Subject: Chain sprocket for our conveyor and packaging drives

Hello,

We build and repair conveyors and packaging machines. Their drives use single-strand No. 60 roller chain (ANSI B29.1), but the shafts run from 12.7 to 41.3 mm, so we stock wheels for every bore. We want one QD bushed sprocket that takes our split SH bushings, about 1,500 a year. Bushings and screws are bought separately.

At 100 rpm the chain must run between 0.46 and 0.50 m/s, to suit the existing lines. Usual duty is 2 kW at that speed. Jams and starts reach the bushing's rating, 395 N m. We change chains at 3 % stretch, and a sprocket should outlast two of them.

The bushing's cone is 47.52 mm across under its flange and narrows by 1 in 16 on the diameter. On a 57.15 mm circle its flange has three 1/4-20 threads and three plain holes. Seen on its outer face, each plain hole lies 45 degrees anticlockwise of a thread. Three screws are tightened to 12.2 N m, and the flange must never bottom on the sprocket.

Access varies, so the screws must go in from either side. The same screws must also free the sprocket, without a puller. Our fitters line up the wheels with a straight edge. There is 23 mm along the shaft for the sprocket itself, not counting the flange, the gap beside it or the screw heads.

The machines stand indoors, in dust, with oiled chain. Spares may lie a year in an unheated store.

This is a mid-priced part. A general machine shop will make it, with no dies or special chain cutters. It can harden one simple zone in a single pass, and after that it can only grind.

Regards

---

**What the drive asks of the wheel**

Chain speed fixes the number of teeth. At 100 rpm, 15 teeth give 15 × 19.05 × 100 / 60 = 476 mm/s. Fourteen give 445 and sixteen give 508, both outside the band. The pitch diameter is then 19.05 / sin 12° = 91.63 mm.

There are two load cases. The first is chain pull: 395 N m / 45.8 mm = 8.6 kN, which I place wholly on one tooth. The second is the wedge. A 1/4 in screw at 12.2 N m pulls about 12.2 / (0.2 × 0.00635) = 9.6 kN, so three drive the cone in with 29 kN. This load is there even when the machine stands still.

**Fitting the bushing inside the chain**

The room between bushing and chain is tight. The link plates are up to 18.1 mm high and centred 44.8 mm from the axis where a link lies across a tooth. Their inner edges therefore pass at a radius of about 35.8 mm. On the bushing's hole circle, plain holes of 7.14 mm reach out to 28.58 + 3.57 = 32.15 mm. A hub 69.85 mm across leaves 2.8 mm of steel outside those holes and 0.8 mm of air under the plates.

A bare toothed plate, 11.66 mm thick, would be the cheapest body. But the wedge would then press on little more than half the length, at about 100 MPa instead of 55, and all the threads would lie in the hardened plate. A hub is needed.

A profiled plate with a hub welded on would save bar. An outside fillet weld with a 3 mm leg would reach a radius of 37.9 mm, under the link plates, and foul them. So the sprocket is one piece, with the hub on one side only. The other side is flat and flush with the teeth, which gives the fitter a face for the straight edge.

**A cone that wedges and never bottoms**

The bore has the bushing's taper, 1 in 16 on the diameter. It measures 47.32 mm at the hub face and 46.03 mm at the back, before 0.5 mm edge breaks. Being 0.20 mm smaller than the cone under the flange, it holds the flange 0.20 × 16 = 3.2 mm off the hub when the screws are finger tight. I estimate that closing the bushing and stretching the hub take up 0.11 mm on the diameter. That draws the flange in by 1.8 mm and leaves a gap of 1.4 mm.

With friction of 0.15, the pressure on the cone is 28,800 / (π × 46.7 × 19.6 × 0.181) ≈ 55 MPa. The grip slips at 0.15 × 55 × 2,880 mm² × 23.3 mm ≈ 550 N m, well over the 395 required. Oil on the cone would raise the pressure, so it is fitted dry.

**Six holes, two ways in and one way off**

Access from either side needs both kinds of hole in the sprocket: three plain, for screws that run into the flange, and three threaded, for screws that come through it. The unused threads then take the same screws as jacks.

A jack needs solid metal in front of it. If both parts had six evenly spaced holes, lining up one set would line up the other, and the jacks would run into holes. I repeat the flange's 45 degree pattern in the same sense. In either mount, each jack then lands 30 degrees, or 14.8 mm, from the centre of the nearest hole.

**Teeth that take No. 60 chain**

The ANSI form is kept: a seat of 6.02 mm radius for the 5.96 mm roller, a hollow working curve, a short straight and a rounded top. The tips lie on a 101.1 mm circle. The width of 11.66 mm leaves 0.9 mm of play inside the 12.57 mm chain. Chamfers 1.5 mm wide and 5.5 mm deep on both sides lead each tooth between the plates.

On a chain stretched by 3 %, the roller rides about 1.4 mm higher. The worst section of the tooth is then 9.3 mm thick with a lever of 3.4 mm: 8,620 × 3.4 / (11.66 × 9.3² / 6) ≈ 170 MPa. Cold-drawn C45 bar this thick yields at about 300 MPa.

**Hard teeth beside soft threads**

Soft flanks would soon be hooked by the rollers. C45 steel suits: it hardens by induction, and its core yields well above the wedge's mean stress of about 180 MPa. Grey iron has too little tensile strength for the stress around the holes. The target is 42 HRC after tempering, 0.7 mm deep.

The shop can harden only one simple zone, so the zone takes in the whole toothed plate, with its part of the bore and holes. This shapes two details:

- **Threads.** Threads cut right through would be hardened over more than half their length. Each is therefore relieved to 6.75 mm for 12 mm from the back, which is 0.34 mm beyond the plate. The remaining 8.64 mm of thread, 1.36 diameters, lies in the soft hub. The 0.34 mm margin is narrow, so a sectioned trial piece must show where the hardening ends. Plate, margin and thread add up to the 20.64 mm length.
- **Webs.** Within the hard zone, the thinnest web between a plain hole and the bore is 1.63 mm when finished, clear of the edge breaks. With 0.15 mm left for grinding it is 1.78 mm at the quench, so two 0.7 mm cases leave about 0.4 mm of soft core. An oil quench lowers the risk of cracks.

**From bar to box**

At 1,500 a year, in a few lots, a forging die would not pay, and the shop has none. The order is:

1. Saw a slug from bar just over 101 mm.
2. Turn the hub side and cone in one chucking, so that they run true to each other. The hub's outer edge is rounded to 1.5 mm and its root to 1 mm.
3. Grip the hub in soft jaws and turn the back.
4. Drill and countersink the holes.
5. Mill round the tooth outline. A 10 mm end mill fits the seat, so no chain cutter is needed.
6. Tap the threads. All six holes are open at both ends, so the tap can run out.
7. Tumble, harden and temper, then grind the cone to size, because the quench moves it.
8. Black-oxide and oil. The layer is about a micron, so it changes no fit.

**What the fitter does**

Nothing is bought in for the sprocket itself. The fitter cleans and dries both cones and puts the bushing in from the hub side. He lines up one set of holes and starts the screws, slides the unit over shaft and key, and aligns it by the flat back. Then he tightens the screws in turn and checks the gap. Tightening can shift the sprocket by up to 1.8 mm along the shaft, so he lays the straight edge on again. If the sprocket is off, he jacks it free and sets it over by the error. The chain goes on last.

**Check against the brief**

- Chain speed of 0.46 to 0.50 m/s at 100 rpm: met, 0.476 m/s. Fifteen teeth give a speed ripple of 1 − cos 12° = 2.2 %.
- Shafts of 12.7 to 41.3 mm: met, as every SH bushing has the same cone.
- Length of 23 mm: met, 20.64 mm.
- 395 N m: met for grip (about 550 N m) and tooth bending (about 170 MPa). The hub is to be tested. Its mean hoop stress through a plain hole is 55 × 23.3 × 20.6 / 148 mm² ≈ 180 MPa, but I estimate a peak near 730 MPa at the hole's edge. In the soft hub that edge will yield locally. Before release, a plastic calculation must show that the yielding stops there, or the steel must be stronger.
- Flange never bottoms: 1.4 mm left by estimate; to be tested with real bushings. A bore ground 0.09 mm too wide would use that up, so its tolerance must be set first.
- Screws from either side, and release with the same screws: met by the hole pattern.
- Straight-edge alignment: met by the back, flat out to 45 mm radius, while hex screw heads reach only 35 mm.
- Outlasting two chains at the usual 2 kW, a pull of 2,000 / 0.476 = 4.2 kN: to be tested in dust with oiled chain. Handbooks rate the chain itself at only about 1.5 kW on 15 teeth at 100 rpm, so the buyer must be asked what life he gets.
- A year in an unheated store: to be tested. Black oxide protects only while its oil film lasts, and the packing to preserve it is still to be chosen.
- No dies or chain cutters, one hardened zone and only grinding after it: met by the order of work.
- 1,500 a year: not shown; the machine time per piece has to be worked out.
- Price: not costed. Grinding the cone is an extra operation, caused by hardening the whole plate.

The weakest places are the webs between the plain holes and the bore. They narrow to about 1.4 mm near the hub face, and to 0.6 mm between the edge breaks at the face itself, because the bushing fixes both the hole circle and the cone. Those in the hard zone need a crack test on every lot.

design.py (build123d, millimetres) builds the pieces and their assembly, and ends with product, the parts list, where each made piece names the folder of its shop programs. Its other words: order: each copy with the way it comes from, and how far; part_of: the larger machine; yearly: how many are made in a year; spec: the ratings, loads, sizes and flows of such a product.

FILE: design.py
"""Roller chain sprocket, ANSI No. 60, 15 hardened teeth, hub on one side, bored for a QD bushing SH."""
from math import acos, degrees, radians, sin

from build123d import *


# Teeth, for ANSI B29.1 No. 60 chain
TEETH = 15
PITCH = 19.05
ROLLER_D = 11.91
OUTSIDE_D = 101.1
TOOTH_WIDTH = 11.66
SIDE_CHAMFER = 1.5  # off each side at the tip, to lead the tooth between the link plates
SIDE_CHAMFER_DEPTH = 5.5  # down the tooth
TOOTH_ANGLE = 360 / TEETH
PITCH_R = PITCH / 2 / sin(radians(TOOTH_ANGLE / 2))

# ANSI B29.1 tooth form: seating curve, working curve, straight, topping curve
SEAT_R = 0.5025 * ROLLER_D + 0.038
WORKING_R = SEAT_R + 0.8 * ROLLER_D
SEAT_ANGLE = 55 - 60 / TEETH  # from the root to the end of the seating curve
WORKING_ANGLE = 18 - 56 / TEETH
TOPPING_OFFSET = 1.4 * ROLLER_D  # of that curve's centre, from one roller toward the next

# Hub
HUB_D = 69.85
LENGTH = 20.64
HUB_EDGE_R = 1.5
HUB_FILLET = 1

# Bore and holes, for a QD bushing SH
BUSHING_D = 47.52  # its cone, under the flange
TAPER = 1 / 16  # on the diameter, narrowing toward the back
STAND_OFF = 3.2  # flange to hub face, finger tight; the screws draw in about 1.8 of it
BORE_D = BUSHING_D - TAPER * STAND_OFF  # at the hub face
BORE_SMALL_D = BORE_D - TAPER * LENGTH
BORE_CHAMFER = 0.5  # at both ends
BOLT_CIRCLE = 57.15
SCREWS = 3
THREAD_D = 6.35  # 1/4-20 UNC
THREAD_PITCH = 1.27
CLEARANCE_D = 7.14  # 9/32 in
RELIEF_D = 6.75  # 17/64 in, behind each thread
RELIEF_DEPTH = 12  # through the hardened plate, so that the threads lie in the soft hub
COUNTERSINK_D = 7.6
TAPPED_AT = 95  # degrees from the gap on +X
CLEARANCE_AT = TAPPED_AT + 45

RATED_TORQUE = 395  # N m, that of the SH bushing
WEDGE_BAR = 550  # its pressure on the cone, with the three screws at 12.2 N m


def polar(radius, angle):
    return Vector(radius, 0).rotate(Axis.Z, angle)


# The +Y flank of the gap on +X, from root to tip
ROLLER = Vector(PITCH_R, 0)
ROOT = ROLLER - Vector(SEAT_R, 0)
SEAT_END = ROLLER + polar(SEAT_R, 180 - SEAT_ANGLE)
WORKING_CENTRE = SEAT_END - polar(WORKING_R, 180 - SEAT_ANGLE)
FLANK_NORMAL = polar(1, 180 - SEAT_ANGLE - WORKING_ANGLE)
WORKING_END = WORKING_CENTRE + FLANK_NORMAL * WORKING_R
TOPPING_CENTRE = ROLLER + polar(TOPPING_OFFSET, 90 + TOOTH_ANGLE / 2)
TOPPING_R = (TOPPING_CENTRE - WORKING_END).dot(FLANK_NORMAL)
STRAIGHT_END = TOPPING_CENTRE - FLANK_NORMAL * TOPPING_R
TIP_R, REACH = OUTSIDE_D / 2, TOPPING_CENTRE.length
TIP_SWING = degrees(acos((TIP_R**2 + REACH**2 - TOPPING_R**2) / (2 * TIP_R * REACH)))
TIP = (TOPPING_CENTRE.normalized() * TIP_R).rotate(Axis.Z, -TIP_SWING)


def make_sprocket():
    hub_r = HUB_D / 2
    with BuildPart() as sprocket:
        # Turned blank
        with BuildSketch(Plane.XZ) as section:
            with BuildLine():
                Polyline(
                    (BORE_SMALL_D / 2, 0),  # flat back, flush with the teeth
                    (TIP_R - SIDE_CHAMFER_DEPTH, 0),  # back chamfer as deep as the front one
                    (TIP_R, SIDE_CHAMFER),
                    (TIP_R, TOOTH_WIDTH - SIDE_CHAMFER),
                    (TIP_R - SIDE_CHAMFER_DEPTH, TOOTH_WIDTH),
                    (hub_r, TOOTH_WIDTH),
                    (hub_r, LENGTH),
                    (BORE_D / 2, LENGTH),
                    close=True,
                )
            make_face()
            fillet(section.vertices().sort_by_distance((hub_r, LENGTH))[0], HUB_EDGE_R)
            fillet(section.vertices().sort_by_distance((hub_r, TOOTH_WIDTH))[0], HUB_FILLET)
            chamfer(section.vertices().sort_by(Axis.X)[:2], BORE_CHAMFER)
        revolve(axis=Axis.Z)

        # Tooth gaps
        with BuildSketch(mode=Mode.PRIVATE) as gap:
            with BuildLine():
                RadiusArc(ROOT, SEAT_END, SEAT_R)
                RadiusArc(SEAT_END, WORKING_END, WORKING_R)
                Line(WORKING_END, STRAIGHT_END)
                RadiusArc(STRAIGHT_END, TIP, -TOPPING_R)
                Line(TIP, (TIP_R + SEAT_R, 0))
                mirror(about=Plane.XZ)
            make_face()
        with BuildSketch():
            with PolarLocations(0, TEETH):
                add(gap.sketch)
        extrude(amount=TOOTH_WIDTH, mode=Mode.SUBTRACT)

        # Screw holes; all six run through to the back
        with Locations((0, 0, LENGTH)):
            with PolarLocations(BOLT_CIRCLE / 2, SCREWS, TAPPED_AT):
                Hole(THREAD_D / 2)
            with PolarLocations(BOLT_CIRCLE / 2, SCREWS, CLEARANCE_AT):
                CounterSinkHole(CLEARANCE_D / 2, COUNTERSINK_D / 2, counter_sink_angle=90)

        # Thread reliefs and countersinks on the back
        for angle, diameter in (TAPPED_AT, RELIEF_D), (CLEARANCE_AT, CLEARANCE_D):
            with PolarLocations(BOLT_CIRCLE / 2, SCREWS, angle):
                with Locations(Rotation(180, 0, 0)):
                    CounterSinkHole(diameter / 2, COUNTERSINK_D / 2, RELIEF_DEPTH, counter_sink_angle=90)
    return sprocket.part


if __name__ == "__main__":
    assembly = Compound(children=[
        Location((0, 0, 0)) * make_sprocket(),  # Sprocket-1
    ])

product = {
    "name": "QD bushed roller chain sprocket, No. 60, 15 teeth",
    "yearly": 1500,
    # Sold without bushing and screws. In use it turns with the drive's shaft; alone it has no joint
    "part_of": "roller chain drive",
    # Cold-drawn 1045, black oxide and oil. The toothed plate has a hard, tempered skin; hub and threads are soft
    "pieces": {"Sprocket": {"folder": "sprocket", "material": "steel C45", "finish": "blackened steel"}},
    "order": [{"put": ["Sprocket-1"]}],
    "spec": {
        "size": [OUTSIDE_D, OUTSIDE_D, LENGTH],  # over the circle of the tips
        "grams": 505,
        "mates": [["Sprocket-1", "QD hub SH"], ["Sprocket-1", "sprocket 60"], ["Sprocket-1", "1/4-20"]],
        # The whole chain pull on one flank, and the bushing's wedge: 180 MPa of mean hoop stress through a plain hole
        "loads": [{"on": "Sprocket-1", "newtons": round(1000 * RATED_TORQUE / PITCH_R),
                   "way": [0, 1, 0], "at": [WORKING_END.X, WORKING_END.Y, TOOTH_WIDTH / 2]},
                  {"in": "Sprocket-1", "bar": WEDGE_BAR}],
    },
}
